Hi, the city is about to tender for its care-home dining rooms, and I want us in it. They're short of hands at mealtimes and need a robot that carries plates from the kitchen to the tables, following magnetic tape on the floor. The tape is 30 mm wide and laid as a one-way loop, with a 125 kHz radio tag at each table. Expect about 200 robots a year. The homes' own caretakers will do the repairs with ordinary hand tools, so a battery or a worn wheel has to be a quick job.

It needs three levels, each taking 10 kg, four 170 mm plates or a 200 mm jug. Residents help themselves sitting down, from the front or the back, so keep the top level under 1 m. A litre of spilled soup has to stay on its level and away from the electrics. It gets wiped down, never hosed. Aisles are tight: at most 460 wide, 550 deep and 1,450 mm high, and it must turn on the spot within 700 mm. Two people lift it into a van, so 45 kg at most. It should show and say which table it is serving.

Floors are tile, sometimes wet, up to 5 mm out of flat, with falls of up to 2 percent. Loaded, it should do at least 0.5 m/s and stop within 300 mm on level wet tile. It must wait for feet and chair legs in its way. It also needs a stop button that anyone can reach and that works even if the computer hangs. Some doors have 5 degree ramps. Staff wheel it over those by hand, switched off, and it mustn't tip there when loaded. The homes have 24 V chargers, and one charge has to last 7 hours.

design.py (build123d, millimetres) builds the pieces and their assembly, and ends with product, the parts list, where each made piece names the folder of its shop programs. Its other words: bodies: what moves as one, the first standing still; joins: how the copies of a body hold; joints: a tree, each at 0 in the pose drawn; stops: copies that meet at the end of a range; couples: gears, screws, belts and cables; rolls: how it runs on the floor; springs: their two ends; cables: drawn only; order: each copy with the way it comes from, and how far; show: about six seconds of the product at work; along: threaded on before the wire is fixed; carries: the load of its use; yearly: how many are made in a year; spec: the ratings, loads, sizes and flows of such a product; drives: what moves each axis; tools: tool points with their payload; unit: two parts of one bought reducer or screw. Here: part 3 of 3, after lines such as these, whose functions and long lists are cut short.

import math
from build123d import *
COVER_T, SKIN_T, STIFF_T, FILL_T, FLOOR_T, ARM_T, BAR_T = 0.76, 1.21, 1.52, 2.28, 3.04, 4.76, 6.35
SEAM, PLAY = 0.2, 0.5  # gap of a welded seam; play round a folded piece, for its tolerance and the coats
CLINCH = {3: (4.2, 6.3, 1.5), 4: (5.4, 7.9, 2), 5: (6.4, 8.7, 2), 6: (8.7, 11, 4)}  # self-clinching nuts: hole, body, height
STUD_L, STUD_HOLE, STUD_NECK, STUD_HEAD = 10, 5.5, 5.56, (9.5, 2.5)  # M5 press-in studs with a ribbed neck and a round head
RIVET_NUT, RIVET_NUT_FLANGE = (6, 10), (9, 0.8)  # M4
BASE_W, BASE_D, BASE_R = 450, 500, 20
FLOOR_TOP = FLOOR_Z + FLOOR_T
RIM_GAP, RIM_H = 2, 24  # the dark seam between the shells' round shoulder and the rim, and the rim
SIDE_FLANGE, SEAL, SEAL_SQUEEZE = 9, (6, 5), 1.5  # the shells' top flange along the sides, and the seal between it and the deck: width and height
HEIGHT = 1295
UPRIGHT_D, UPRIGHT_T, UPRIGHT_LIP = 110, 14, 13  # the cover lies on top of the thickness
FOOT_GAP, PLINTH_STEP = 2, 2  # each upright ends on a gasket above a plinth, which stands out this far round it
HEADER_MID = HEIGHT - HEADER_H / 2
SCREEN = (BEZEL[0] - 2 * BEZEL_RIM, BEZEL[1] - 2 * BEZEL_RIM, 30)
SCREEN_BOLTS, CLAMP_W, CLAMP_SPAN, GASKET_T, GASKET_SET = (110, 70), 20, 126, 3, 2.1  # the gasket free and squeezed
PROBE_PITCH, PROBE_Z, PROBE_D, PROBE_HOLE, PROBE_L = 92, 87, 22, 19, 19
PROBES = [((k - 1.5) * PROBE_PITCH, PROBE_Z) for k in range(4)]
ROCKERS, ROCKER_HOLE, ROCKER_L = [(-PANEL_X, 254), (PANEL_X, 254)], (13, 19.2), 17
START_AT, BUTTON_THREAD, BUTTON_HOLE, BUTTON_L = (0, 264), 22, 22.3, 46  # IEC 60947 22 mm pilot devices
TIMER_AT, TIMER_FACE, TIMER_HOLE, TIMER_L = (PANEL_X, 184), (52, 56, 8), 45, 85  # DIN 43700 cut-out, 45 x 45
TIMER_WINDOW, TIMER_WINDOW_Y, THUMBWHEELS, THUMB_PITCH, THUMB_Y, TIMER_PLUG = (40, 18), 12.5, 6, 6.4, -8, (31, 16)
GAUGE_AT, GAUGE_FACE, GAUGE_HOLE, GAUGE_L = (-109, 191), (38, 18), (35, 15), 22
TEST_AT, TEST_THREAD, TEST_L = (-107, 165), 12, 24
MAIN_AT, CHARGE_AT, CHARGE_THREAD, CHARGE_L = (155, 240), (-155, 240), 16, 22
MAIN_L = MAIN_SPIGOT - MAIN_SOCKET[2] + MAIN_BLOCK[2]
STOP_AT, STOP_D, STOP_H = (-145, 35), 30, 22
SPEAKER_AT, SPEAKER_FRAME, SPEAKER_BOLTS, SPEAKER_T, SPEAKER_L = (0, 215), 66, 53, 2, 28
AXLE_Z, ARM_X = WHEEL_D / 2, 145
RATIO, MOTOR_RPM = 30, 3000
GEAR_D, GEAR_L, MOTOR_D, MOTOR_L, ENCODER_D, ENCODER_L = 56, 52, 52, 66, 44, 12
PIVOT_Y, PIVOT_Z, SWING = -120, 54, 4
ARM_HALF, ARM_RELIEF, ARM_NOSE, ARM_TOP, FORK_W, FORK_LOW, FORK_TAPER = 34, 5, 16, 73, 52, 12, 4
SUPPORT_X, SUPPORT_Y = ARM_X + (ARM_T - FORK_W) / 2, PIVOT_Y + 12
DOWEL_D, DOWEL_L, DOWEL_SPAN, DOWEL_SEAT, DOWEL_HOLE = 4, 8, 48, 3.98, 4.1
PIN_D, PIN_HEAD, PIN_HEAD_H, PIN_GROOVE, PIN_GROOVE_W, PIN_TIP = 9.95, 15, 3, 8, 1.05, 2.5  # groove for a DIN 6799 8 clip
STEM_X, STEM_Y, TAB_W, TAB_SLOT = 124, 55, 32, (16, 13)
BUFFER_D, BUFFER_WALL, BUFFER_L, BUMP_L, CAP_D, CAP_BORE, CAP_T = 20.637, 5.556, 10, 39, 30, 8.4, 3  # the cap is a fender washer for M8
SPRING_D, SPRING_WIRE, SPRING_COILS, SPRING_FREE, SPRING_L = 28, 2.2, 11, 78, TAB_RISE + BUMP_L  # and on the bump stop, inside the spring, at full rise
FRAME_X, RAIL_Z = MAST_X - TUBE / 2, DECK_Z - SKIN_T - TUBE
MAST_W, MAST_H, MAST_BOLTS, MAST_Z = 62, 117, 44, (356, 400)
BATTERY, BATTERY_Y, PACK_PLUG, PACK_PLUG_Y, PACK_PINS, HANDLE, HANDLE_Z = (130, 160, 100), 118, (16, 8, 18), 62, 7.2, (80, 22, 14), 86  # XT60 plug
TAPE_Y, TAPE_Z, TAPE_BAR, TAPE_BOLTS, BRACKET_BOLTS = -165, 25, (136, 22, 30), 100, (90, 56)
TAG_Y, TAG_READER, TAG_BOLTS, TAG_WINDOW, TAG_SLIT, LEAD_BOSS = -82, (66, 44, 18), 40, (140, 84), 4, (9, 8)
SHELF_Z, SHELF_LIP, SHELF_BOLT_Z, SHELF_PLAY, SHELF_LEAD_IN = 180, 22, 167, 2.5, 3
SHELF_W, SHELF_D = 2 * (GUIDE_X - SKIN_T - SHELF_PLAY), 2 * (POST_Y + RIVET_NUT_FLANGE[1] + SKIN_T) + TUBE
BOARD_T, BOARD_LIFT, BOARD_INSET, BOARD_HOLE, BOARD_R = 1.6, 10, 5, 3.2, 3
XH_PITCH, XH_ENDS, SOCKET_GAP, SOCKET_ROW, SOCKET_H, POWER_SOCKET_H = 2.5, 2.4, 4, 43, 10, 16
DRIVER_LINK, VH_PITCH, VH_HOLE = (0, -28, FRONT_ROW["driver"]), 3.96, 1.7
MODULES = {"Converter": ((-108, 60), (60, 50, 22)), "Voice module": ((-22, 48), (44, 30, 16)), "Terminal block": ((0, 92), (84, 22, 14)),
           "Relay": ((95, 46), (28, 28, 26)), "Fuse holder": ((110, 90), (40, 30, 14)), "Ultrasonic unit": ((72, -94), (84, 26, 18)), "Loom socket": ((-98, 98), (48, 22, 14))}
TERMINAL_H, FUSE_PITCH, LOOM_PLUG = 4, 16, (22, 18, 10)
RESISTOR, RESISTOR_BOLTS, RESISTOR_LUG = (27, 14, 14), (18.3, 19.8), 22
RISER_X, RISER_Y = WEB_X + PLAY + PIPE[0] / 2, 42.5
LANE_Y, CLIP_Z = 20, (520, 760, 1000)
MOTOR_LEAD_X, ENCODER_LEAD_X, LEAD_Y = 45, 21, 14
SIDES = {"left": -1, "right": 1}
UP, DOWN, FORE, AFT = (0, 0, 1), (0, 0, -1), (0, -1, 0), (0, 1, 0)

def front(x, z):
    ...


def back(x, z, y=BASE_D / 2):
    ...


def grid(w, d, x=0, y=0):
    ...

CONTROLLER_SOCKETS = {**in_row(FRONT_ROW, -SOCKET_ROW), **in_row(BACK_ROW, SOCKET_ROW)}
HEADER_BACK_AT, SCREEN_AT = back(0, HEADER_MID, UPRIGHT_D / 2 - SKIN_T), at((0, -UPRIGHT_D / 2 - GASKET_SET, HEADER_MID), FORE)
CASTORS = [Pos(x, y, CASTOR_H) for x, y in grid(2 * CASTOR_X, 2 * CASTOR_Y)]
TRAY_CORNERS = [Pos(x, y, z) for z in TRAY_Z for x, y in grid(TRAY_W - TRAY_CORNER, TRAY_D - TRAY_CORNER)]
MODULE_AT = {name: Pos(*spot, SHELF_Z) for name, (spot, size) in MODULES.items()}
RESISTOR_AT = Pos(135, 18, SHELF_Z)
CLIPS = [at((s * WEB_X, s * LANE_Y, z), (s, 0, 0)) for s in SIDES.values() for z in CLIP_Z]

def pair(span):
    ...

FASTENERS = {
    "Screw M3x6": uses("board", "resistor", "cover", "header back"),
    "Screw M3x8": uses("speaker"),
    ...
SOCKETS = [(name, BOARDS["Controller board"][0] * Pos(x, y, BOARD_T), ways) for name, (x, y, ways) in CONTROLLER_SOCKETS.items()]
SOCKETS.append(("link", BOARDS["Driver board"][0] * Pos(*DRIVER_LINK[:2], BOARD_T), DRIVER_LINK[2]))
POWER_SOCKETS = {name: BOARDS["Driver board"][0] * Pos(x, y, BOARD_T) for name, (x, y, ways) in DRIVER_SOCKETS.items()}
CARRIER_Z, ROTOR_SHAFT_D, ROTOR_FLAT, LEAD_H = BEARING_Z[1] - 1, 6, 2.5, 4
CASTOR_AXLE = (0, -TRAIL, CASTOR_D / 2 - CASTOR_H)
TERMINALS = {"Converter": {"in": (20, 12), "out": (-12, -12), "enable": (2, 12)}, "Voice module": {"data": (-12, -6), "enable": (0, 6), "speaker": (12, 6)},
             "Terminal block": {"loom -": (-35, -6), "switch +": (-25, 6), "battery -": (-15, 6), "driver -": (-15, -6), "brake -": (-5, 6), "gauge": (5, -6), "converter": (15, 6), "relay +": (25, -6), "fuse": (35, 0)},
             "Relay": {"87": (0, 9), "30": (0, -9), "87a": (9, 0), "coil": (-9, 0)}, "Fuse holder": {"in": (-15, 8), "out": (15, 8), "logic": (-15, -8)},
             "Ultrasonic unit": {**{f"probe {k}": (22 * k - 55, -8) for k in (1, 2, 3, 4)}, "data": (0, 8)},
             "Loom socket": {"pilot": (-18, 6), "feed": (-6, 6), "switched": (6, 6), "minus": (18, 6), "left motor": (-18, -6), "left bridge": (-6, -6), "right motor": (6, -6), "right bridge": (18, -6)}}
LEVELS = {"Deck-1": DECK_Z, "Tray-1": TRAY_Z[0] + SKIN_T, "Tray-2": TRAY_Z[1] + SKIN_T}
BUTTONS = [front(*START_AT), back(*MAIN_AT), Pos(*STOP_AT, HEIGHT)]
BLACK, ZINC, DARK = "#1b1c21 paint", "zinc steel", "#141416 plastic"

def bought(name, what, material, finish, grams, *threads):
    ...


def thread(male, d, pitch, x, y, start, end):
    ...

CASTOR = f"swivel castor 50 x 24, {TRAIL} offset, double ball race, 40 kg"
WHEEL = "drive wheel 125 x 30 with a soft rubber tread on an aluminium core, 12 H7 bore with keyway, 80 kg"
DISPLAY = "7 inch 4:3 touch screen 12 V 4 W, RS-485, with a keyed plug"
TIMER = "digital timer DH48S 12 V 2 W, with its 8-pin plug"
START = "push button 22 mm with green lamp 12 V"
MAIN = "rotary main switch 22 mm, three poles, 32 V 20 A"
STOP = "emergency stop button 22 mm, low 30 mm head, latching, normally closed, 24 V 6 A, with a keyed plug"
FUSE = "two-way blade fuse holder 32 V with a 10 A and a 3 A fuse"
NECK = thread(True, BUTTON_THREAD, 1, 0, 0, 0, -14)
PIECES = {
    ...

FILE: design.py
    **bought("Wheel hub", WHEEL, "aluminium", "aluminium", 335), **bought("Tyre", WHEEL, "rubber NR", "dark grey rubber", 100),
    **bought("Buffer washer", f"fender washer {CAP_BORE} x {CAP_D} x {CAP_T}", "steel", ZINC, 15), **bought("Rim seal", f"self-adhesive hollow D-seal {SEAL[0]} x {SEAL[1]} of EPDM foam", "foam", "black rubber", 15),
    **bought("Key", "parallel key DIN 6885 A 4x4x12", "steel", "steel", 1.4), **bought("Wheel washer", "washer ISO 7094 M5", "steel", ZINC, 3.6),
    **bought("Bush", "flanged sintered bronze bush 10x14x8, flange 18x2", "sintered bronze", "bronze", 5),
    **bought("Castor plate", CASTOR, "steel", ZINC, 85), **bought("Castor fork", CASTOR, "steel", "blackened steel", 65), **bought("Castor wheel", CASTOR, "PA6", "#26272b plastic", 45),
    **bought("Battery", "LiFePO4 battery 24 V 15 Ah with protection board, thermistor, XT60 socket and pull handle", "ABS", "#2a56a8 plastic", 3200),
    **bought("Tape sensor", "magnetic guide sensor, 16 points, 12 V 1 W, RS-485", "ABS", DARK, 110, *[thread(False, 4, 0.7, s * TAPE_BOLTS / 2, 0, TAPE_BAR[2], TAPE_BAR[2] - 9) for s in (-1, 1)]),
    **bought("Tag reader", "RFID reader 125 kHz 12 V 1 W, RS-485", "ABS", "grey plastic", 60, *[thread(False, 4, 0.7, x, 0, 0, -9) for x in pair(TAG_BOLTS)]),
    **bought("Ultrasonic unit", "four-channel ultrasonic ranging unit 12 V 1 W with probe drivers and echo amplifier, RS-485, keyed sockets", "ABS", DARK, 55),
    **bought("Loom socket", "Mini-Fit connector 10 way 13 A on a terminal carrier, keyed and latched, with plug", "PA6", "white plastic", 28),
    **bought("Converter", "DC converter 24 V to 12 V 3 A, common minus, with enable input and keyed plugs", "aluminium", "aluminium", 110),
    **bought("Voice module", "voice module 12 V 3 W, RS-485, with keyed plugs", "ABS", DARK, 25),
    **bought("Terminal block", "lever terminal block 10 way 25 A, bridged to three poles", "PA6", "grey plastic", 55),
    **bought("Relay", "changeover power relay, coil 12 V, contacts 24 V 30 A", "PA6", DARK, 40),
    **bought("Brake resistor", "aluminium-clad resistor RX24, 1.5 ohm 25 W", "aluminium", "gold", 15),
    **bought("Fuse holder", FUSE, "PA6", DARK, 30), **bought("Fuse", FUSE, "PA6", "blue plastic", 1.5),
    **{k: v for n in sorted({ways for name, place, ways in SOCKETS}) for k, v in bought(f"Socket {n} way", f"JST XH connector {n} way 3 A, keyed, with plug", "PA6", "white plastic", 0.2 * n).items()},
    **bought("Power socket", "JST VH connector 2 way 10 A, keyed, with plug", "PA6", "white plastic", 1.5),
    **bought("Supply socket", "JST VH connector 3 way 10 A, keyed, with plug", "PA6", "white plastic", 2.2),
    **bought("Grommet", "grommet 14 x 18 x 1.2", "rubber", "black rubber", 0.8), **bought("Header grommet", "grommet 14 x 18 x 2.7", "rubber", "black rubber", 1),
    **bought("Cable clip", "self-adhesive cable clip for 4 mm", "PA6", DARK, 0.5),
    **bought("Screen", DISPLAY, "ABS", "#55565a plastic", 330, *[thread(False, 4, 0.7, x, y, -SCREEN[2], 9 - SCREEN[2]) for x, y in grid(*SCREEN_BOLTS)]),
    **bought("Screen glass", DISPLAY, "glass", "#0c0d10 plastic", 50),
    **bought("Ultrasonic probe", "sealed ultrasonic probe 22 mm 40 kHz, snap-in, with a two-core lead and plug", "ABS", "#232428 plastic", 10),
    **bought("Rocker switch", "rocker switch KCD1 24 V 6 A, snap-in", "PA6", DARK, 4),
    **bought("Start button", START, "PA6", DARK, 25, NECK), **bought("Start lens", START, "PC", "#12d98a plastic", 2),
    **bought("Main switch", MAIN, "PA6", DARK, 35, NECK), **bought("Main switch knob", MAIN, "PA6", DARK, 4), **bought("Main switch block", MAIN, "PA6", DARK, 75),
    **bought("Stop button", STOP, "PA6", "yellow plastic", 30, NECK), **bought("Stop button head", STOP, "PA6", "red plastic", 12),
    **bought("Gauge button", "push button 12 mm 24 V 1 A", "aluminium", "#2c2d31 paint", 6, thread(True, TEST_THREAD, 1, 0, 0, 0, -12)),
    **bought("Charge socket", "charging socket GX16, 3 female contacts, 10 A", "zinc", "chrome", 12, thread(True, CHARGE_THREAD, 1, 0, 0, 0, -10)),
    **bought("Panel nut M22", "panel nut M22x1", "PA6", DARK, 2, thread(False, BUTTON_THREAD, 1, 0, 0, 0, 5)),
    **bought("Panel nut M16", "panel nut M16x1", "brass", "chrome", 3, thread(False, CHARGE_THREAD, 1, 0, 0, 0, 3)),
    **bought("Panel nut M12", "panel nut M12x1", "brass", "chrome", 1, thread(False, TEST_THREAD, 1, 0, 0, 0, 2.5)),
    **bought("Timer", TIMER, "ABS", "#c4bcab plastic", 130), **bought("Timer window", TIMER, "PC", "#5e2a2e plastic", 1),
    **bought("Timer clip", "panel mounting clip 48 x 48", "acetal (POM)", DARK, 8),
    **bought("Battery gauge", "battery gauge 24 V, snap-in", "ABS", "#0c0d10 plastic", 12),
    **bought("Speaker", "loudspeaker 66 mm 8 ohm 3 W", "steel", "black paint", 90),
    **{name: {"bought": "ISO7380 " + name.split()[1], "finish": "blackened steel" if name != "Screw M5x8" else ZINC} for name in FASTENERS if name.startswith("Screw")},
    **bought("Stud M5", f"press-in stud M5x{STUD_L}, round head, ribbed neck", "stainless steel 304", "steel", 2.4, thread(True, 5, 0.8, 0, 0, -SKIN_T, -STUD_L)),
    **bought("Rivet nut M4", "blind rivet nut M4", "steel", ZINC, 1.5, thread(False, 4, 0.7, 0, 0, RIVET_NUT_FLANGE[1], -RIVET_NUT[1])),
    **{f"Clinch nut M{d}": {"bought": f"CLINCH M{d}"} for d in CLINCH},
    "Dish": {"bought": "dinner plate 170", "material": "porcelain", "finish": "white plastic", "grams": 180, "prop": True},
    **{f"Lock nut M{d}": {"bought": f"ISO10511 M{d}"} for d in (3, 5, 8)}, "Dowel": {"bought": f"ISO2338 {DOWEL_D}x{DOWEL_L}"}, "Pin clip": {"bought": f"DIN6799 {PIN_GROOVE}"},
    "Board standoff": {"bought": f"STANDOFF M3x{BOARD_LIFT}"}, "Cover standoff": {"bought": f"STANDOFF M3x{UPRIGHT_T}"},
}


# ---------------------------------------------------------------- names of copies
def copies(name, *numbers):
    return [f"{name}-{n}" for n in numbers]


def numbered(name, use):
    """Name and place of each fastener of that kind and use."""
    every = [(u, p) for u, places in FASTENERS[name].items() for p in places]
    return [(f"{name}-{k}", p) for k, (u, p) in enumerate(every, 1) if u == use]


def named(name, use):
    return [copy for copy, place in numbered(name, use)]


def socket_copy(name):
    ways = next(n for other, place, n in SOCKETS if other == name)
    return f"Socket {ways} way-{[other for other, place, n in SOCKETS if n == ways].index(name) + 1}"


def gearbox(k):
    return [f"{name}-{k}" for name in ("Gearhead", "Output shaft", "Sun pinion")] + copies("Bearing outer ring", 2 * k - 1, 2 * k) + copies("Bearing inner ring", 2 * k - 1, 2 * k)


POWER_COPIES = [*copies("Power socket", 1, 2), "Supply socket-1"]
DRIVES = [(k, side, s) for k, (side, s) in enumerate(SIDES.items(), 1)]
CORNERS = list(zip((1, 2, 3, 4), ("front left", "rear left", "front right", "rear right"), CASTORS))

# ---------------------------------------------------------------- bodies, joints and joins
BODIES, JOINTS = {"frame": []}, []
for k, side, s in DRIVES:
    BODIES[f"{side} arm"] = [f"{side.title()} arm-1", f"Gearhead-{k}", f"Motor-{k}", f"Encoder-{k}", *copies("Bearing outer ring", 2 * k - 1, 2 * k), *copies("Bush", 2 * k - 1, 2 * k),
                             *named("Screw M5x12", f"{side} gearhead"), *named("Screw M5x12", f"{side} motor")]
    BODIES[f"{side} wheel"] = [f"Output shaft-{k}", f"Key-{k}", f"Wheel hub-{k}", f"Tyre-{k}", f"Wheel washer-{k}", *copies("Bearing inner ring", 2 * k - 1, 2 * k), *named("Screw M5x12", f"{side} wheel")]
    BODIES[f"{side} rotor"] = [f"Rotor-{k}", f"Sun pinion-{k}"]
    JOINTS += [{"name": f"{side} arm", "type": "hinge", "on": "frame", "moves": f"{side} arm", "at": [s * SUPPORT_X, PIVOT_Y, PIVOT_Z], "axis": [1, 0, 0], "range": [-SWING, SWING]},
               {"name": f"{side} wheel", "type": "hinge", "on": f"{side} arm", "moves": f"{side} wheel", "at": [s * ARM_X, 0, AXLE_Z], "axis": [1, 0, 0]},
               {"name": f"{side} rotor", "type": "hinge", "on": f"{side} arm", "moves": f"{side} rotor", "at": [s * (ARM_X - GEAR_L), 0, AXLE_Z], "axis": [1, 0, 0]}]
for k, corner, place in CORNERS:
    BODIES[f"{corner} fork"], BODIES[f"{corner} castor"] = [f"Castor fork-{k}"], [f"Castor wheel-{k}"]
    JOINTS += [{"name": f"{corner} swivel", "type": "hinge", "on": "frame", "moves": f"{corner} fork", "at": list((place * Pos(0, 0, -10)).position), "axis": [0, 0, 1]},
               {"name": f"{corner} castor", "type": "hinge", "on": f"{corner} fork", "moves": f"{corner} castor", "at": list((place * Pos(CASTOR_AXLE)).position), "axis": [1, 0, 0]}]


def pressed(name, use, *hosts):
    """Clinch parts, shared evenly among their sheets."""
    nuts = named(name, use)
    return [[nut, hosts[k * len(hosts) // len(nuts)], "press"] for k, nut in enumerate(nuts)]


JOINS = [
    # MIG fillets on the chassis, in a jig
    *[[pad, "Floor plate-1", "weld"] for pad in copies("Castor pad", 1, 2, 3, 4)],
    *[[f"Post-{k}", other, "weld"] for k in (1, 2, 3, 4) for other in (f"Post foot-{k}", f"Top rail-{(k + 1) // 2}", f"Plate guide-{(k + 1) // 2}")],
    *[[f"Mast plate-{k}", f"Top rail-{k}", "weld"] for k in (1, 2)], *[[f"Shell hanger-{k}", f"Top rail-{(k + 1) // 2}", "weld"] for k in (1, 2, 3, 4)],
    # TIG: tight seams round the deck, its plinths and the corners of trays and shells, stitches on the rails and the header's lids. Spot welds on the strips
    *[["Deck-1", other, "weld"] for other in ("Deck rim-1", *copies("Top rail", 1, 2))],

    *[[f"Plinth wall-{k}", other, "weld"] for k in (1, 2) for other in ("Deck-1", "Deck rim-1")],
    *[[f"Plinth cap-{k}", other, "weld"] for k in (1, 2) for other in (f"Cable pipe-{k}", f"Mast plate-{k}", f"Plinth wall-{k}", "Deck rim-1")],
    *[[f"Shell corner-{k}", "Front shell-1" if k < 3 else "Rear shell-1", "weld"] for k in (1, 2, 3, 4)],
    *[[f"Tray corner-{k}", f"Tray-{(k + 3) // 4}", "weld"] for k in range(1, len(TRAY_CORNERS) + 1)],
    *[[lid, "Header-1", "weld"] for lid in ("Header lid-1", "Header top-1")], *[[strip, "Front shell-1", "weld"] for strip in copies("Seam strip", 1, 2)],
    *pressed("Clinch nut M4", "floor", "Floor plate-1"), *pressed("Clinch nut M5", "castor", *copies("Castor pad", 1, 2, 3, 4)), *pressed("Clinch nut M6", "support", *copies("Arm support", 1, 2)),
    *pressed("Clinch nut M3", "header back", "Header-1"), *pressed("Clinch nut M4", "strap", "Battery cradle-1"), *pressed("Clinch nut M4", "hanger", *copies("Shell hanger", 1, 2, 3, 4)),
    *pressed("Clinch nut M4", "module", "Electronics plate-1"), *pressed("Clinch nut M4", "hatch", "Rear shell-1"),
    *pressed("Stud M5", "tray", *["Tray-1", "Tray-2"] * 4), *pressed("Stud M5", "header", "Header-1"), *pressed("Clinch nut M3", "resistor", "Electronics plate-1"),
    *pressed("Board standoff", "board", "Electronics plate-1"), *pressed("Cover standoff", "cover", "Upright-1", "Upright-2"),
    *[[bush, f"{side.title()} arm-1", "press"] for k, side, s in DRIVES for bush in copies("Bush", 2 * k - 1, 2 * k)],
    *[[f"{rubber}-{k}", f"Buffer stem-{k}", "press"] for rubber in ("Buffer", "Bump stop") for k in (1, 2)], *[[f"Dowel-{k}", f"Arm support-{(k + 1) // 2}", "press"] for k in (1, 2, 3, 4)],
    *[[f"Rivet nut M4-{k}", f"Post-{2 * k}", "crimp"] for k in (1, 2)],
    # The foams and the clips are self-adhesive
    ["Rim seal-1", "Deck-1", "glue"], *[[f"Foot gasket-{k}", f"Plinth cap-{k}", "glue"] for k in (1, 2)],
    ["Screen gasket-1", "Header-1", "glue"], ["Cushion-1", "Battery strap-1", "glue"], *[[f"Cable clip-{k}", f"Upright-{1 + (k > len(CLIP_Z))}", "glue"] for k in range(1, len(CLIPS) + 1)],
    *[[socket_copy(name), "Driver board-1" if name == "link" else "Controller board-1", "solder"] for name, place, ways in SOCKETS],
    *[[socket, "Driver board-1", "solder"] for socket in POWER_COPIES],
    *[[part, "Front shell-1", "snap"] for part in (*copies("Ultrasonic probe", 1, 2, 3, 4), *copies("Rocker switch", 1, 2), "Battery gauge-1")],
    ["Timer clip-1", "Timer-1", "clamp"], ["Main switch block-1", "Main switch-1", "snap"],
    *[[f"Dish-{k}", level, "rests"] for k, level in enumerate(LEVELS, 1)],
]


# ---------------------------------------------------------------- wiring
def cable(d, colour, *points, arm=None):
    """A cable along the points, rounded at each corner; its last straight rides on the arm, if one is named."""
    points = [Vector(*p) for p in points]
    legs = [b - a for a, b in zip(points, points[1:])]
    ways = [leg.normalized() for leg in legs]
    through = [(points[0], ways[0])]
    for corner, before, after in zip(points[1:], ways, ways[1:]):
        cut = 3.3 * d * math.tan(math.radians(before.get_angle(after)) / 2) + 1
        through += [(corner - before * cut, before), (corner + after * cut, after)]
    through.append((points[-1], ways[-1]))
    return {"d": d, "finish": f"{colour} rubber",
            "through": [[arm if arm and k >= len(through) - 2 else "frame", [round(v, 1) for v in p], [round(v, 3) for v in way]] for k, (p, way) in enumerate(through)]}


def plug(name, way=0):
    if name in POWER_SOCKETS:
        return tuple((POWER_SOCKETS[name] * Pos(way, 0, POWER_SOCKET_H)).position)
    return next(tuple((place * Pos(way, 0, SOCKET_H)).position) for other, place, ways in SOCKETS if other == name)


def terminal(module, name):
    return tuple((MODULE_AT[module] * Pos(*TERMINALS[module][name], MODULES[module][1][2] + TERMINAL_H)).position)


def rise(point, z):
    return [point, (*point[:2], z)]


def bridge(a, b, z):
    """Up from one terminal, across at that height and down to the other."""
    return rise(a, z) + rise(b, z)[::-1]


def inward(place, length, lead):
    """The last straight, into the back of a panel part."""
    return [tuple((place * Pos(0, 0, -length - out)).position) for out in (lead, 0)]


def down_front(start):
    """From a front socket over the electronics plate's edge."""
    return rise(start, 218) + [(start[0], -SHELF_D / 2 - 19, z) for z in (218, 135)]


def up_mast(name, s):
    """From a back socket through a plinth and its pipe, up the clips inside an upright, and into the header. Its plugs pass the pipe and the grommet."""
    x, y, lane, wide, mast_top = s * RISER_X, s * RISER_Y, s * LANE_Y, s * (RISER_X + 3.5), RAIL_Z + MAST_H
    return rise(plug(name), UNDER_DECK) + [(x, y, UNDER_DECK), (x, y, mast_top + 15), (x, lane, mast_top + 75), (x, lane, HEADER_MID - 100),
                                           (wide, 0, HEADER_MID - 35), (wide, 0, IN_HEADER)]


def to_drive(start, x, radius, z):
    """Through the electronics plate, and in a slack bow to a lead on the swinging gearmotor."""
    return bridge(start, (x, LEAD_Y, SHELF_Z - 22), z) + [(x, -22, SHELF_Z - 45), (x, 0, AXLE_Z + radius + LEAD_H + 16), (x, 0, AXLE_Z + radius + LEAD_H)]


UNDER_DECK, IN_HEADER = 262, HEADER_MID + 1.2  # heights of the mast cables' level runs
SPEAKER_LEAD_Y = BASE_D / 2 - SPEAKER_L + 6
MINUS_POLE, PLUS_POLE = [(x, BATTERY_Y + PACK_PLUG_Y, FLOOR_TOP + BATTERY[2] + PACK_PLUG[2]) for x in pair(PACK_PINS)]
RESISTOR_LUGS = [tuple((RESISTOR_AT * Pos(x, 0, RESISTOR[2] / 2 + 1)).position) for x in pair(2 * RESISTOR_LUG)]
CHARGE_LEAD, SWITCH_LEAD = [tuple((MODULE_AT["Loom socket"] * Pos(x, MODULES["Loom socket"][1][1] / 2 + LOOM_PLUG[1], MODULES["Loom socket"][1][2] / 2)).position) for x in pair(LOOM_PLUG[0] / 2)]

# Rails
#   24 V battery: LiFePO4 15 Ah, XT60 plug, 10 A fuse, loom plug, main switch and back, terminal block; 1.25 mm2. The charge socket feeds it behind the fuse and ahead of the switch, 3 A.
#   24 V motors: terminal block, relay contact 87 to 30, driver board; 7 A peak; 1.25 mm2, then 1 mm2 to each motor. The board's capacitors charge through 10 ohm, so the contact closes on 3 A.
#   24 V logic: terminal block, 3 A fuse and back in one two-core lead; then two-core leads to converter and gauge; 0.5 mm2.
#   12 V logic: converter, 3 A, switched by the left rocker switch; feeds the controller, and through its 2 A fuse screen, timer, tape sensor, tag reader, ultrasonic unit, voice module, lamp and relay coil; 1.2 A.
#   5 V: the controller's regulator, 0.5 A; feeds the microcontroller, transceivers and encoders.
# Drives and inputs
#   Each motor: one DRV8874 bridge (6 A, 0.2 ohm) on the driver board, 3.5 A limit. Its two-core lead passes the loom socket, which links one core through and leads the other over a pole of the main switch.
#     Currents, fault and the motor rail's voltage return to the controller.
#   Tape sensor, tag reader, ultrasonic unit, voice module and screen: 12 V and RS-485 in a four-core lead each. Each probe: a two-core lead to the ultrasonic unit.
#   Each encoder, the timer and the start button: its own lead and socket on the controller.
#   Stop button: its closed contact feeds the relay's coil and keeps the bridges awake, so it cuts the drives twice, without the software. The relay lays the resistor across the bridges (30 to 87a, and on to minus),
#     whose diodes pass the motors' current, 3.9 A each at first. The tyres' grip sets the stop from 0.6 m/s: 0.7 s and 170 mm loaded, 0.5 s and 115 mm empty, and no castor lifts.
#     The controller holds the relay off until the start button is pressed, and reports a rail that stays live.
#   Main switch: one pole parts the battery, and one each motor from its bridge. Switched off, the motors turn open-circuit and feed nothing at any pace, and the empty robot rolls at a push of 30 N.
#     Switched on, what they generate goes into the battery or the resistor, which also brakes if the supply fails. It is for level floors, and has no holding brake.
#   Charger: its plug ties the third contact to minus, and the controller holds the relay off.
#   Main switch (six cores) and charge socket (three) are wired to one plug on the bench. It is pulled through the hatch before the rear shell comes off, and its live side has sunk contacts.
# A lead of several cores is drawn as one cable, and the ties that bundle the leads in the base are left out
CABLES = [
    cable(3, "red", *bridge(PLUS_POLE, terminal("Fuse holder", "in"), 222)),
    cable(3, "black", *bridge(MINUS_POLE, terminal("Terminal block", "battery -"), 222)),
    cable(3, "red", *bridge(terminal("Fuse holder", "out"), terminal("Loom socket", "feed"), 238)),
    cable(3, "red", *bridge(terminal("Loom socket", "switched"), terminal("Terminal block", "switch +"), 214)),
    cable(3, "black", *bridge(terminal("Loom socket", "minus"), terminal("Terminal block", "loom -"), 214)),
    cable(3, "black", *bridge(terminal("Terminal block", "brake -"), RESISTOR_LUGS[0], 252)),
    cable(2, "grey", *bridge(terminal("Loom socket", "pilot"), plug("relay", -2 * XH_PITCH), 240)),
    cable(8, "black", SWITCH_LEAD, (SWITCH_LEAD[0], 160, SWITCH_LEAD[2]), (-30, 160, SWITCH_LEAD[2]), (40, 138, MAIN_AT[1]), *inward(back(*MAIN_AT), MAIN_L, 54)),
    cable(5, "black", CHARGE_LEAD, (CHARGE_LEAD[0], 160, CHARGE_LEAD[2]), *inward(back(*CHARGE_AT), CHARGE_L, 68)),
    cable(3, "red", *bridge(terminal("Terminal block", "relay +"), terminal("Relay", "87"), 230)),
    cable(3, "red", *bridge(terminal("Relay", "30"), plug("power", -VH_PITCH), 234)),
    cable(3, "black", *bridge(terminal("Terminal block", "driver -"), plug("power", VH_PITCH), 240)),
    cable(3, "red", *bridge(terminal("Relay", "87a"), RESISTOR_LUGS[1], 228)),
    cable(4, "black", *bridge(terminal("Terminal block", "fuse"), terminal("Fuse holder", "logic"), 216)),
    cable(4, "black", *bridge(terminal("Terminal block", "converter"), terminal("Converter", "in"), 246)),
    cable(4, "black", *bridge(terminal("Converter", "out"), plug("supply"), 226)),
    cable(3, "black", *bridge(terminal("Relay", "coil"), plug("relay", 2 * XH_PITCH), 246)),
    cable(6, "grey", *bridge(plug("driver"), plug("link"), 224)),
    cable(4, "grey", *bridge(plug("voice"), terminal("Voice module", "data"), 220)),
    cable(4, "grey", *bridge(plug("sonar"), terminal("Ultrasonic unit", "data"), 232)),
    *[cable(5, "black", *bridge(plug(f"{side} motor"), terminal("Loom socket", f"{side} bridge"), 280 - 6 * s)) for k, side, s in DRIVES],
    *[cable(5, "black", *to_drive(terminal("Loom socket", f"{side} motor"), s * MOTOR_LEAD_X, MOTOR_D / 2, 262 - 6 * s), arm=f"{side} arm") for k, side, s in DRIVES],
    *[cable(4, "grey", *to_drive(plug(f"{side} encoder"), s * ENCODER_LEAD_X, ENCODER_D / 2, 234), arm=f"{side} arm") for k, side, s in DRIVES],
    *[cable(3.5, "black", *down_front(terminal("Ultrasonic unit", f"probe {k}")), *inward(front(*spot), PROBE_L, 30)) for k, spot in enumerate(PROBES, 1)],
    cable(4, "grey", *down_front(plug("tape")), *rise((0, TAPE_Y, TAPE_Z + TAPE_BAR[2] + LEAD_BOSS[1]), 90)[::-1]),
    cable(4, "grey", *down_front(plug("tag")), *rise((0, TAG_Y, FLOOR_TOP + LEAD_BOSS[1]), 90)[::-1]),
    cable(4, "grey", *rise(plug("start"), START_AT[1]), *inward(front(*START_AT), BUTTON_L, 25)),
    cable(4, "grey", *bridge(plug("timer"), (TIMER_AT[0], TIMER_L + TIMER_PLUG[1] / 2 - BASE_D / 2, TIMER_AT[1] + TIMER_PLUG[0] / 2), 238)),
    cable(3, "black", *rise(terminal("Converter", "enable"), ROCKERS[0][1]), *inward(front(*ROCKERS[0]), ROCKER_L, 30)),
    cable(3, "black", *rise(terminal("Voice module", "enable"), ROCKERS[1][1]), *inward(front(*ROCKERS[1]), ROCKER_L, 30)),
    cable(3, "black", *rise(terminal("Terminal block", "gauge"), 274), (GAUGE_AT[0], GAUGE_L + 35 - BASE_D / 2, 274), *inward(front(*GAUGE_AT), GAUGE_L, 35)),
    cable(2.5, "black", *inward(front(*TEST_AT), TEST_L, 18)[::-1], *inward(front(GAUGE_AT[0] + 10, GAUGE_AT[1]), GAUGE_L, 20)),
    cable(3, "black", *rise(terminal("Voice module", "speaker"), UNDER_DECK), (70, 150, UNDER_DECK), (70, 150, 160), (70, SPEAKER_LEAD_Y, 160), (70, SPEAKER_LEAD_Y, SPEAKER_AT[1]),
          (20, SPEAKER_LEAD_Y, SPEAKER_AT[1])),  # it hangs in a loop, so that the hatch can be held aside
    cable(4, "yellow", *up_mast("stop", -1), (STOP_AT[0] + 40, 0, IN_HEADER), (STOP_AT[0] + 40, STOP_AT[1], IN_HEADER), *inward(BUTTONS[2], BUTTON_L, HEIGHT - BUTTON_L - IN_HEADER)),
    cable(4, "grey", *up_mast("screen", 1), (0, 0, IN_HEADER), (0, SCREEN_AT.position.Y + SCREEN[2] + 6, IN_HEADER)),
]


# ---------------------------------------------------------------- order of assembly
def put(parts, way=UP, travel=40):
    return {"put": [parts] if isinstance(parts, str) else list(parts), "from": list(way), "travel": travel}


def group(name, *steps):
    return {"group": name, "steps": list(steps)}


def fit(name, use, part=slice(None), flip=1):
    """One step for each way from which these fasteners go in."""
    ways = {}
    for copy, place in numbered(name, use)[part]:
        ways.setdefault(tuple(flip * round(v) for v in place.z_axis.direction), []).append(copy)
    return [put(parts, way, 30) for way, parts in ways.items()]


def castor_step(k):
    return put([f"Castor {part}-{k}" for part in ("plate", "fork", "wheel")], DOWN, 70)


def drive_steps(k, side, s):
    """Built on the bench without its wheel; it goes down over the stem onto its dowels."""
    out, back_in = (s, 0, 0), (-s, 0, 0)
    return [group(f"{side} support", put(f"Arm support-{k}"), *fit("Clinch nut M6", "support", slice(2 * k - 2, 2 * k)), put(copies("Dowel", 2 * k - 1, 2 * k))),
            group(f"{side} drive", put(f"{side.title()} arm-1"), *[{"put": [f"Bush-{2 * k - j}"], "path": [[way * 15, 0, 0], [0, 0, -60]]} for j, way in ((1, -s), (0, s))],
                  put(gearbox(k), back_in), *fit("Screw M5x12", f"{side} gearhead"), put([f"Motor-{k}", f"Rotor-{k}", f"Encoder-{k}"], back_in), *fit("Screw M5x12", f"{side} motor"),
                  put(f"Key-{k}", UP, 10), put(f"@{side} support", DOWN, 50), put(f"Pivot pin-{k}", out, 90), put(f"Pin clip-{k}", UP, 20)),
            put(f"@{side} drive", UP, 130)]


def wheel_steps(k, side, s):
    """Through the floor plate's arch; a worn wheel comes off the same way, after one screw."""
    return [put([f"Wheel hub-{k}", f"Tyre-{k}"], (s, 0, 0), 70), put(f"Wheel washer-{k}", (s, 0, 0), 50), *fit("Screw M5x12", f"{side} wheel")]


def pad_steps(k):
    return [group(f"pad {k}", put(f"Castor pad-{k}"), *fit("Clinch nut M5", "castor", slice(4 * k - 4, 4 * k))), put(f"@pad {k}")]


def hanger_steps(k):
    return group(f"hanger {k}", put(f"Shell hanger-{k}"), *fit("Clinch nut M4", "hanger", slice(2 * k - 2, 2 * k)))


def frame_steps(k, side, s):
    return group(f"{side} frame", put(f"Top rail-{k}"), put(copies("Post", 2 * k - 1, 2 * k), DOWN), put(copies("Post foot", 2 * k - 1, 2 * k), DOWN),
                 put(f"Plate guide-{k}", (-s, 0, 0)), *[put(f"@hanger {n}", (s, 0, 0)) for n in (2 * k - 1, 2 * k)])


def plinth_steps(k, side, s):
    """The pipe ends flush with the cap's underside, so it is not in the way of the mast plate's seam."""
    return group(f"{side} mast", put(f"Plinth cap-{k}"), put(f"Cable pipe-{k}"), put(f"Mast plate-{k}", DOWN, 100))


def upright_steps(k, side, s):
    return group(f"{side} upright", put(f"Upright-{k}"), *fit("Cover standoff", "cover", slice(5 * k - 5, 5 * k), -1), put(copies("Cable clip", *range(3 * k - 2, 3 * k + 1)), (s, 0, 0)))


def stud_steps(studs, out):
    """Pressed in from inside the pan or box."""
    return [{"put": studs[len(studs) // 2 * (k - 1):len(studs) // 2 * k], "path": [[-s * 40, 0, 0], out]} for k, side, s in DRIVES]


def tray_steps(k):
    return group(f"tray {k}", put(f"Tray-{k}"), put(copies("Tray corner", *range(4 * k - 3, 4 * k + 1))), *stud_steps(named("Stud M5", "tray")[k - 1::2], [0, 0, 40]))


def mast_steps():
    """Driven level from between the uprights, 40 or more above the deck."""
    screws = named("Screw M6x8", "mast")
    return [{"put": screws[4 * k - 4:4 * k], "path": [[-s * 30, 0, 0], [0, -BASE_D, 0]]} for k, side, s in DRIVES]


def shell_step(name, y):
    """It slides on a little low, and is lifted into the seal."""
    return {"put": [name], "path": [[0, 0, -SEAL_SQUEEZE - PLAY], [0, y, 0]]}


# The tower is built lying on the bench, where its studs locate trays and header and a socket drives the nuts from outside. Wheels, boards and battery go in last, and come out first
ORDER = [
    put("Floor plate-1"), *fit("Clinch nut M4", "floor"), *[step for k in (1, 2, 3, 4) for step in pad_steps(k)], *[castor_step(k) for k in (1, 2, 3, 4)], *fit("Screw M5x8", "castor"),
    put(copies("Buffer stem", 1, 2)), *fit("Lock nut M8", "stem foot"), put(copies("Buffer", 1, 2), UP, 110),
    group("tape sensor", put("Sensor bracket-1"), put("Tape sensor-1", DOWN), *fit("Screw M4x10", "tape sensor")), put("@tape sensor"), *fit("Screw M4x8", "bracket"),
    group("tag reader", put("Reader carrier-1"), put("Tag reader-1", DOWN), *fit("Screw M4x10", "tag reader")), put("@tag reader"), *fit("Screw M4x10", "carrier"),
    *[step for drive in DRIVES for step in drive_steps(*drive)], *fit("Screw M6x12", "support"),
    put(copies("Bump stop", 1, 2), UP, 60), put(copies("Drive spring", 1, 2), UP, 80), put(copies("Buffer washer", 1, 2)), *fit("Lock nut M8", "stem top"),
    group("cradle", put("Battery cradle-1"), *fit("Clinch nut M4", "strap")), put("@cradle", UP, 120), *fit("Screw M4x8", "cradle"),
    put(copies("Ballast", 1, 2, 3, 4), UP, 120), *fit("Screw M6x10", "ballast"),
    *[hanger_steps(k) for k in (1, 2, 3, 4)], *[frame_steps(*drive) for drive in DRIVES], *[plinth_steps(*drive) for drive in DRIVES],
    group("deck", put("Deck rim-1"), put("Deck-1"), put(copies("Plinth wall", 1, 2)), put("@left frame", DOWN, 100), put("@right frame", DOWN, 100), put("@left mast", UP, 60), put("@right mast", UP, 60),
          *fit("Rivet nut M4", "shelf"), put(copies("Foot gasket", 1, 2), UP, 90), {"put": ["Rim seal-1"], "in_place": "wound"}),
    put("@deck", UP, 150), *fit("Screw M6x10", "foot"),
    *[upright_steps(*drive) for drive in DRIVES], tray_steps(1), tray_steps(2),
    group("header", put("Header-1"), *[{"put": named("Clinch nut M3", "header back")[2 * k - 2:2 * k], "path": [[0, -15, 0], [s * 40, 0, 0], [0, 60, 0]]} for k, side, s in DRIVES],
          *stud_steps(named("Stud M5", "header"), [0, 100, 0]), put("Header lid-1", DOWN), put("Header top-1"),
          put(["Stop button-1", "Stop button head-1"], UP, 60), {"put": ["Panel nut M22-3"], "path": [[0, 0, -60], [40, 0, 0], [0, 60, 0]]},
          put("Screen gasket-1", FORE), put(["Screen-1", "Screen glass-1"], FORE, 50), put(copies("Screen clamp", 1, 2), AFT, 120), *fit("Screw M4x10", "screen")),
    group("tower", put("@left upright"), *[put(part, (1, 0, 0)) for part in ("@tray 1", "@tray 2", "@header", "@right upright")], *fit("Lock nut M5", "tray"), *fit("Lock nut M5", "header"),
          *[put(f"Header grommet-{k}", (s, 0, 0), 20) for k, side, s in DRIVES], put("Header back-1", AFT), *fit("Screw M3x6", "header back")),
    put("@tower", UP, 100), *mast_steps(), *[{"put": [f"Upright cover-{k}"], "path": [[0, 0, GASKET_T - FOOT_GAP], [s * 40, 0, 0]]} for k, side, s in DRIVES], *fit("Screw M3x6", "cover"),
    group("front shell", put("Front shell-1"), put(copies("Shell corner", 1, 2)), put(copies("Seam strip", 1, 2), AFT), put([*copies("Ultrasonic probe", 1, 2, 3, 4), *copies("Rocker switch", 1, 2), "Battery gauge-1", "Gauge button-1"], FORE),
          put(["Start button-1", "Start lens-1"], FORE, 60), put(["Timer-1", "Timer window-1"], FORE, 120), put(["Panel nut M22-1", "Panel nut M12-1", "Timer clip-1"], AFT, 120)),
    shell_step("@front shell", -120), *fit("Screw M4x6", "front top"), *fit("Screw M4x8", "front foot"),
    group("controller", put("Controller board-1"), put([socket_copy(name) for name in CONTROLLER_SOCKETS])),
    group("driver", put("Driver board-1"), put([socket_copy("link"), *POWER_COPIES])),
    group("electronics", put("Electronics plate-1"), *fit("Clinch nut M4", "module"), *fit("Clinch nut M3", "resistor"), *fit("Board standoff", "board", flip=-1),
          put(copies("Grommet", 1, 2, 3, 4)), put("@controller"), put("@driver"), *fit("Screw M3x6", "board"), put("Brake resistor-1"), *fit("Screw M3x6", "resistor"),
          put([f"{name}-1" for name in MODULES if name != "Fuse holder"]), put(["Fuse holder-1", *copies("Fuse", 1, 2)]), *fit("Screw M4x6", "module")),
    put("@electronics", AFT, 350), *fit("Screw M4x8", "shelf"), *[step for drive in DRIVES for step in wheel_steps(*drive)],
    group("rear shell", put("Rear shell-1"), *fit("Clinch nut M4", "hatch"), put(copies("Shell corner", 3, 4)), put(["Main switch-1", "Main switch knob-1"], AFT, 60), put("Charge socket-1", AFT), put(["Panel nut M22-2", "Panel nut M16-1"], FORE, 60),
          put("Main switch block-1", FORE)),
    shell_step("@rear shell", 400), *fit("Screw M4x6", "rear top"), *fit("Screw M4x8", "rear foot"),
    put("Battery-1", AFT, 200),
    group("strap", put("Battery strap-1"), put("Cushion-1", FORE)), put("@strap", AFT), *fit("Screw M4x6", "strap"),
    group("hatch", put("Hatch-1"), put("Speaker-1", FORE), *fit("Screw M3x8", "speaker"), *fit("Lock nut M3", "speaker")), put("@hatch", AFT), *fit("Screw M4x6", "hatch"),
    {"put": copies("Dish", 1, 2, 3), "path": [[0, 0, 2 * RIM_H], [0, -BASE_D, 0]]},
]


def swivels(angle):
    return {f"{corner} swivel": angle for k, corner, place in CORNERS}


TRAY_LOAD = 10  # kg on each level

product = {
    "name": "Food delivery robot",
    "yearly": 200,
    "pieces": PIECES,
    "bodies": BODIES,
    "joins": JOINS,
    "joints": JOINTS,
    "stops": [{"joint": f"{side} arm", "at": angle, "between": [f"{side.title()} arm-1", f"{rubber}-{k}"]} for k, side, s in DRIVES for angle, rubber in ((-SWING, "Buffer"), (SWING, "Bump stop"))],
    "springs": [{"copy": f"Drive spring-{k}", "from": [f"{side} arm", [s * STEM_X, STEM_Y, ARM_TOP]], "to": ["frame", [s * STEM_X, STEM_Y, ARM_TOP + SPRING_L]]} for k, side, s in DRIVES],
    "couples": [{"follows": f"{side} rotor", "drive": f"{side} wheel", "ratio": RATIO, "between": [f"Sun pinion-{k}", f"Output shaft-{k}"], "unit": True} for k, side, s in DRIVES],
    # 0.066 N m/A x 30 x 0.8, less 0.25 A idle: 2 N m at 1.5 A, 5 N m at the drivers' limit
    # Loaded, each wheel needs 0.7 N m on the level, 1.6 to gain 0.4 m/s2 and 2.4 to do so up 2 degrees
    "drives": [{"joint": f"{side} wheel", "by": [f"Motor-{k}", f"Rotor-{k}"], "rated": 2, "peak": 5, "speed": MOTOR_RPM * 6 / RATIO} for k, side, s in DRIVES],
    "tools": [{"on": level, "at": [0, 0, z], "payload_kg": TRAY_LOAD} for level, z in LEVELS.items()],
    "carries": [{"on": [level], "newtons": 10 * TRAY_LOAD} for level in LEVELS],
    "rolls": {"along": list(FORE), "wheels": [[f"{side} wheel", f"Tyre-{k}"] for k, side, s in DRIVES] + [[f"{corner} castor", f"Castor wheel-{k}"] for k, corner, place in CORNERS]},
    "cables": CABLES,
    "order": ORDER,
    # The tape is a one-way loop, so sensor bar and probes always lead and the controller never reverses.
    "show": [{"move": {"roll": 80, **swivels(180)}, "seconds": 0.8}, {"move": {"roll": 750}, "seconds": 2}, {"light": True, "seconds": 1.2}, {"move": {"roll": 1400}, "seconds": 2}],
    "spec": {"size": [BASE_W, None, HEIGHT], "grams": 43600, "volts": 24, "watts": 40, "run_hours": 7},
}
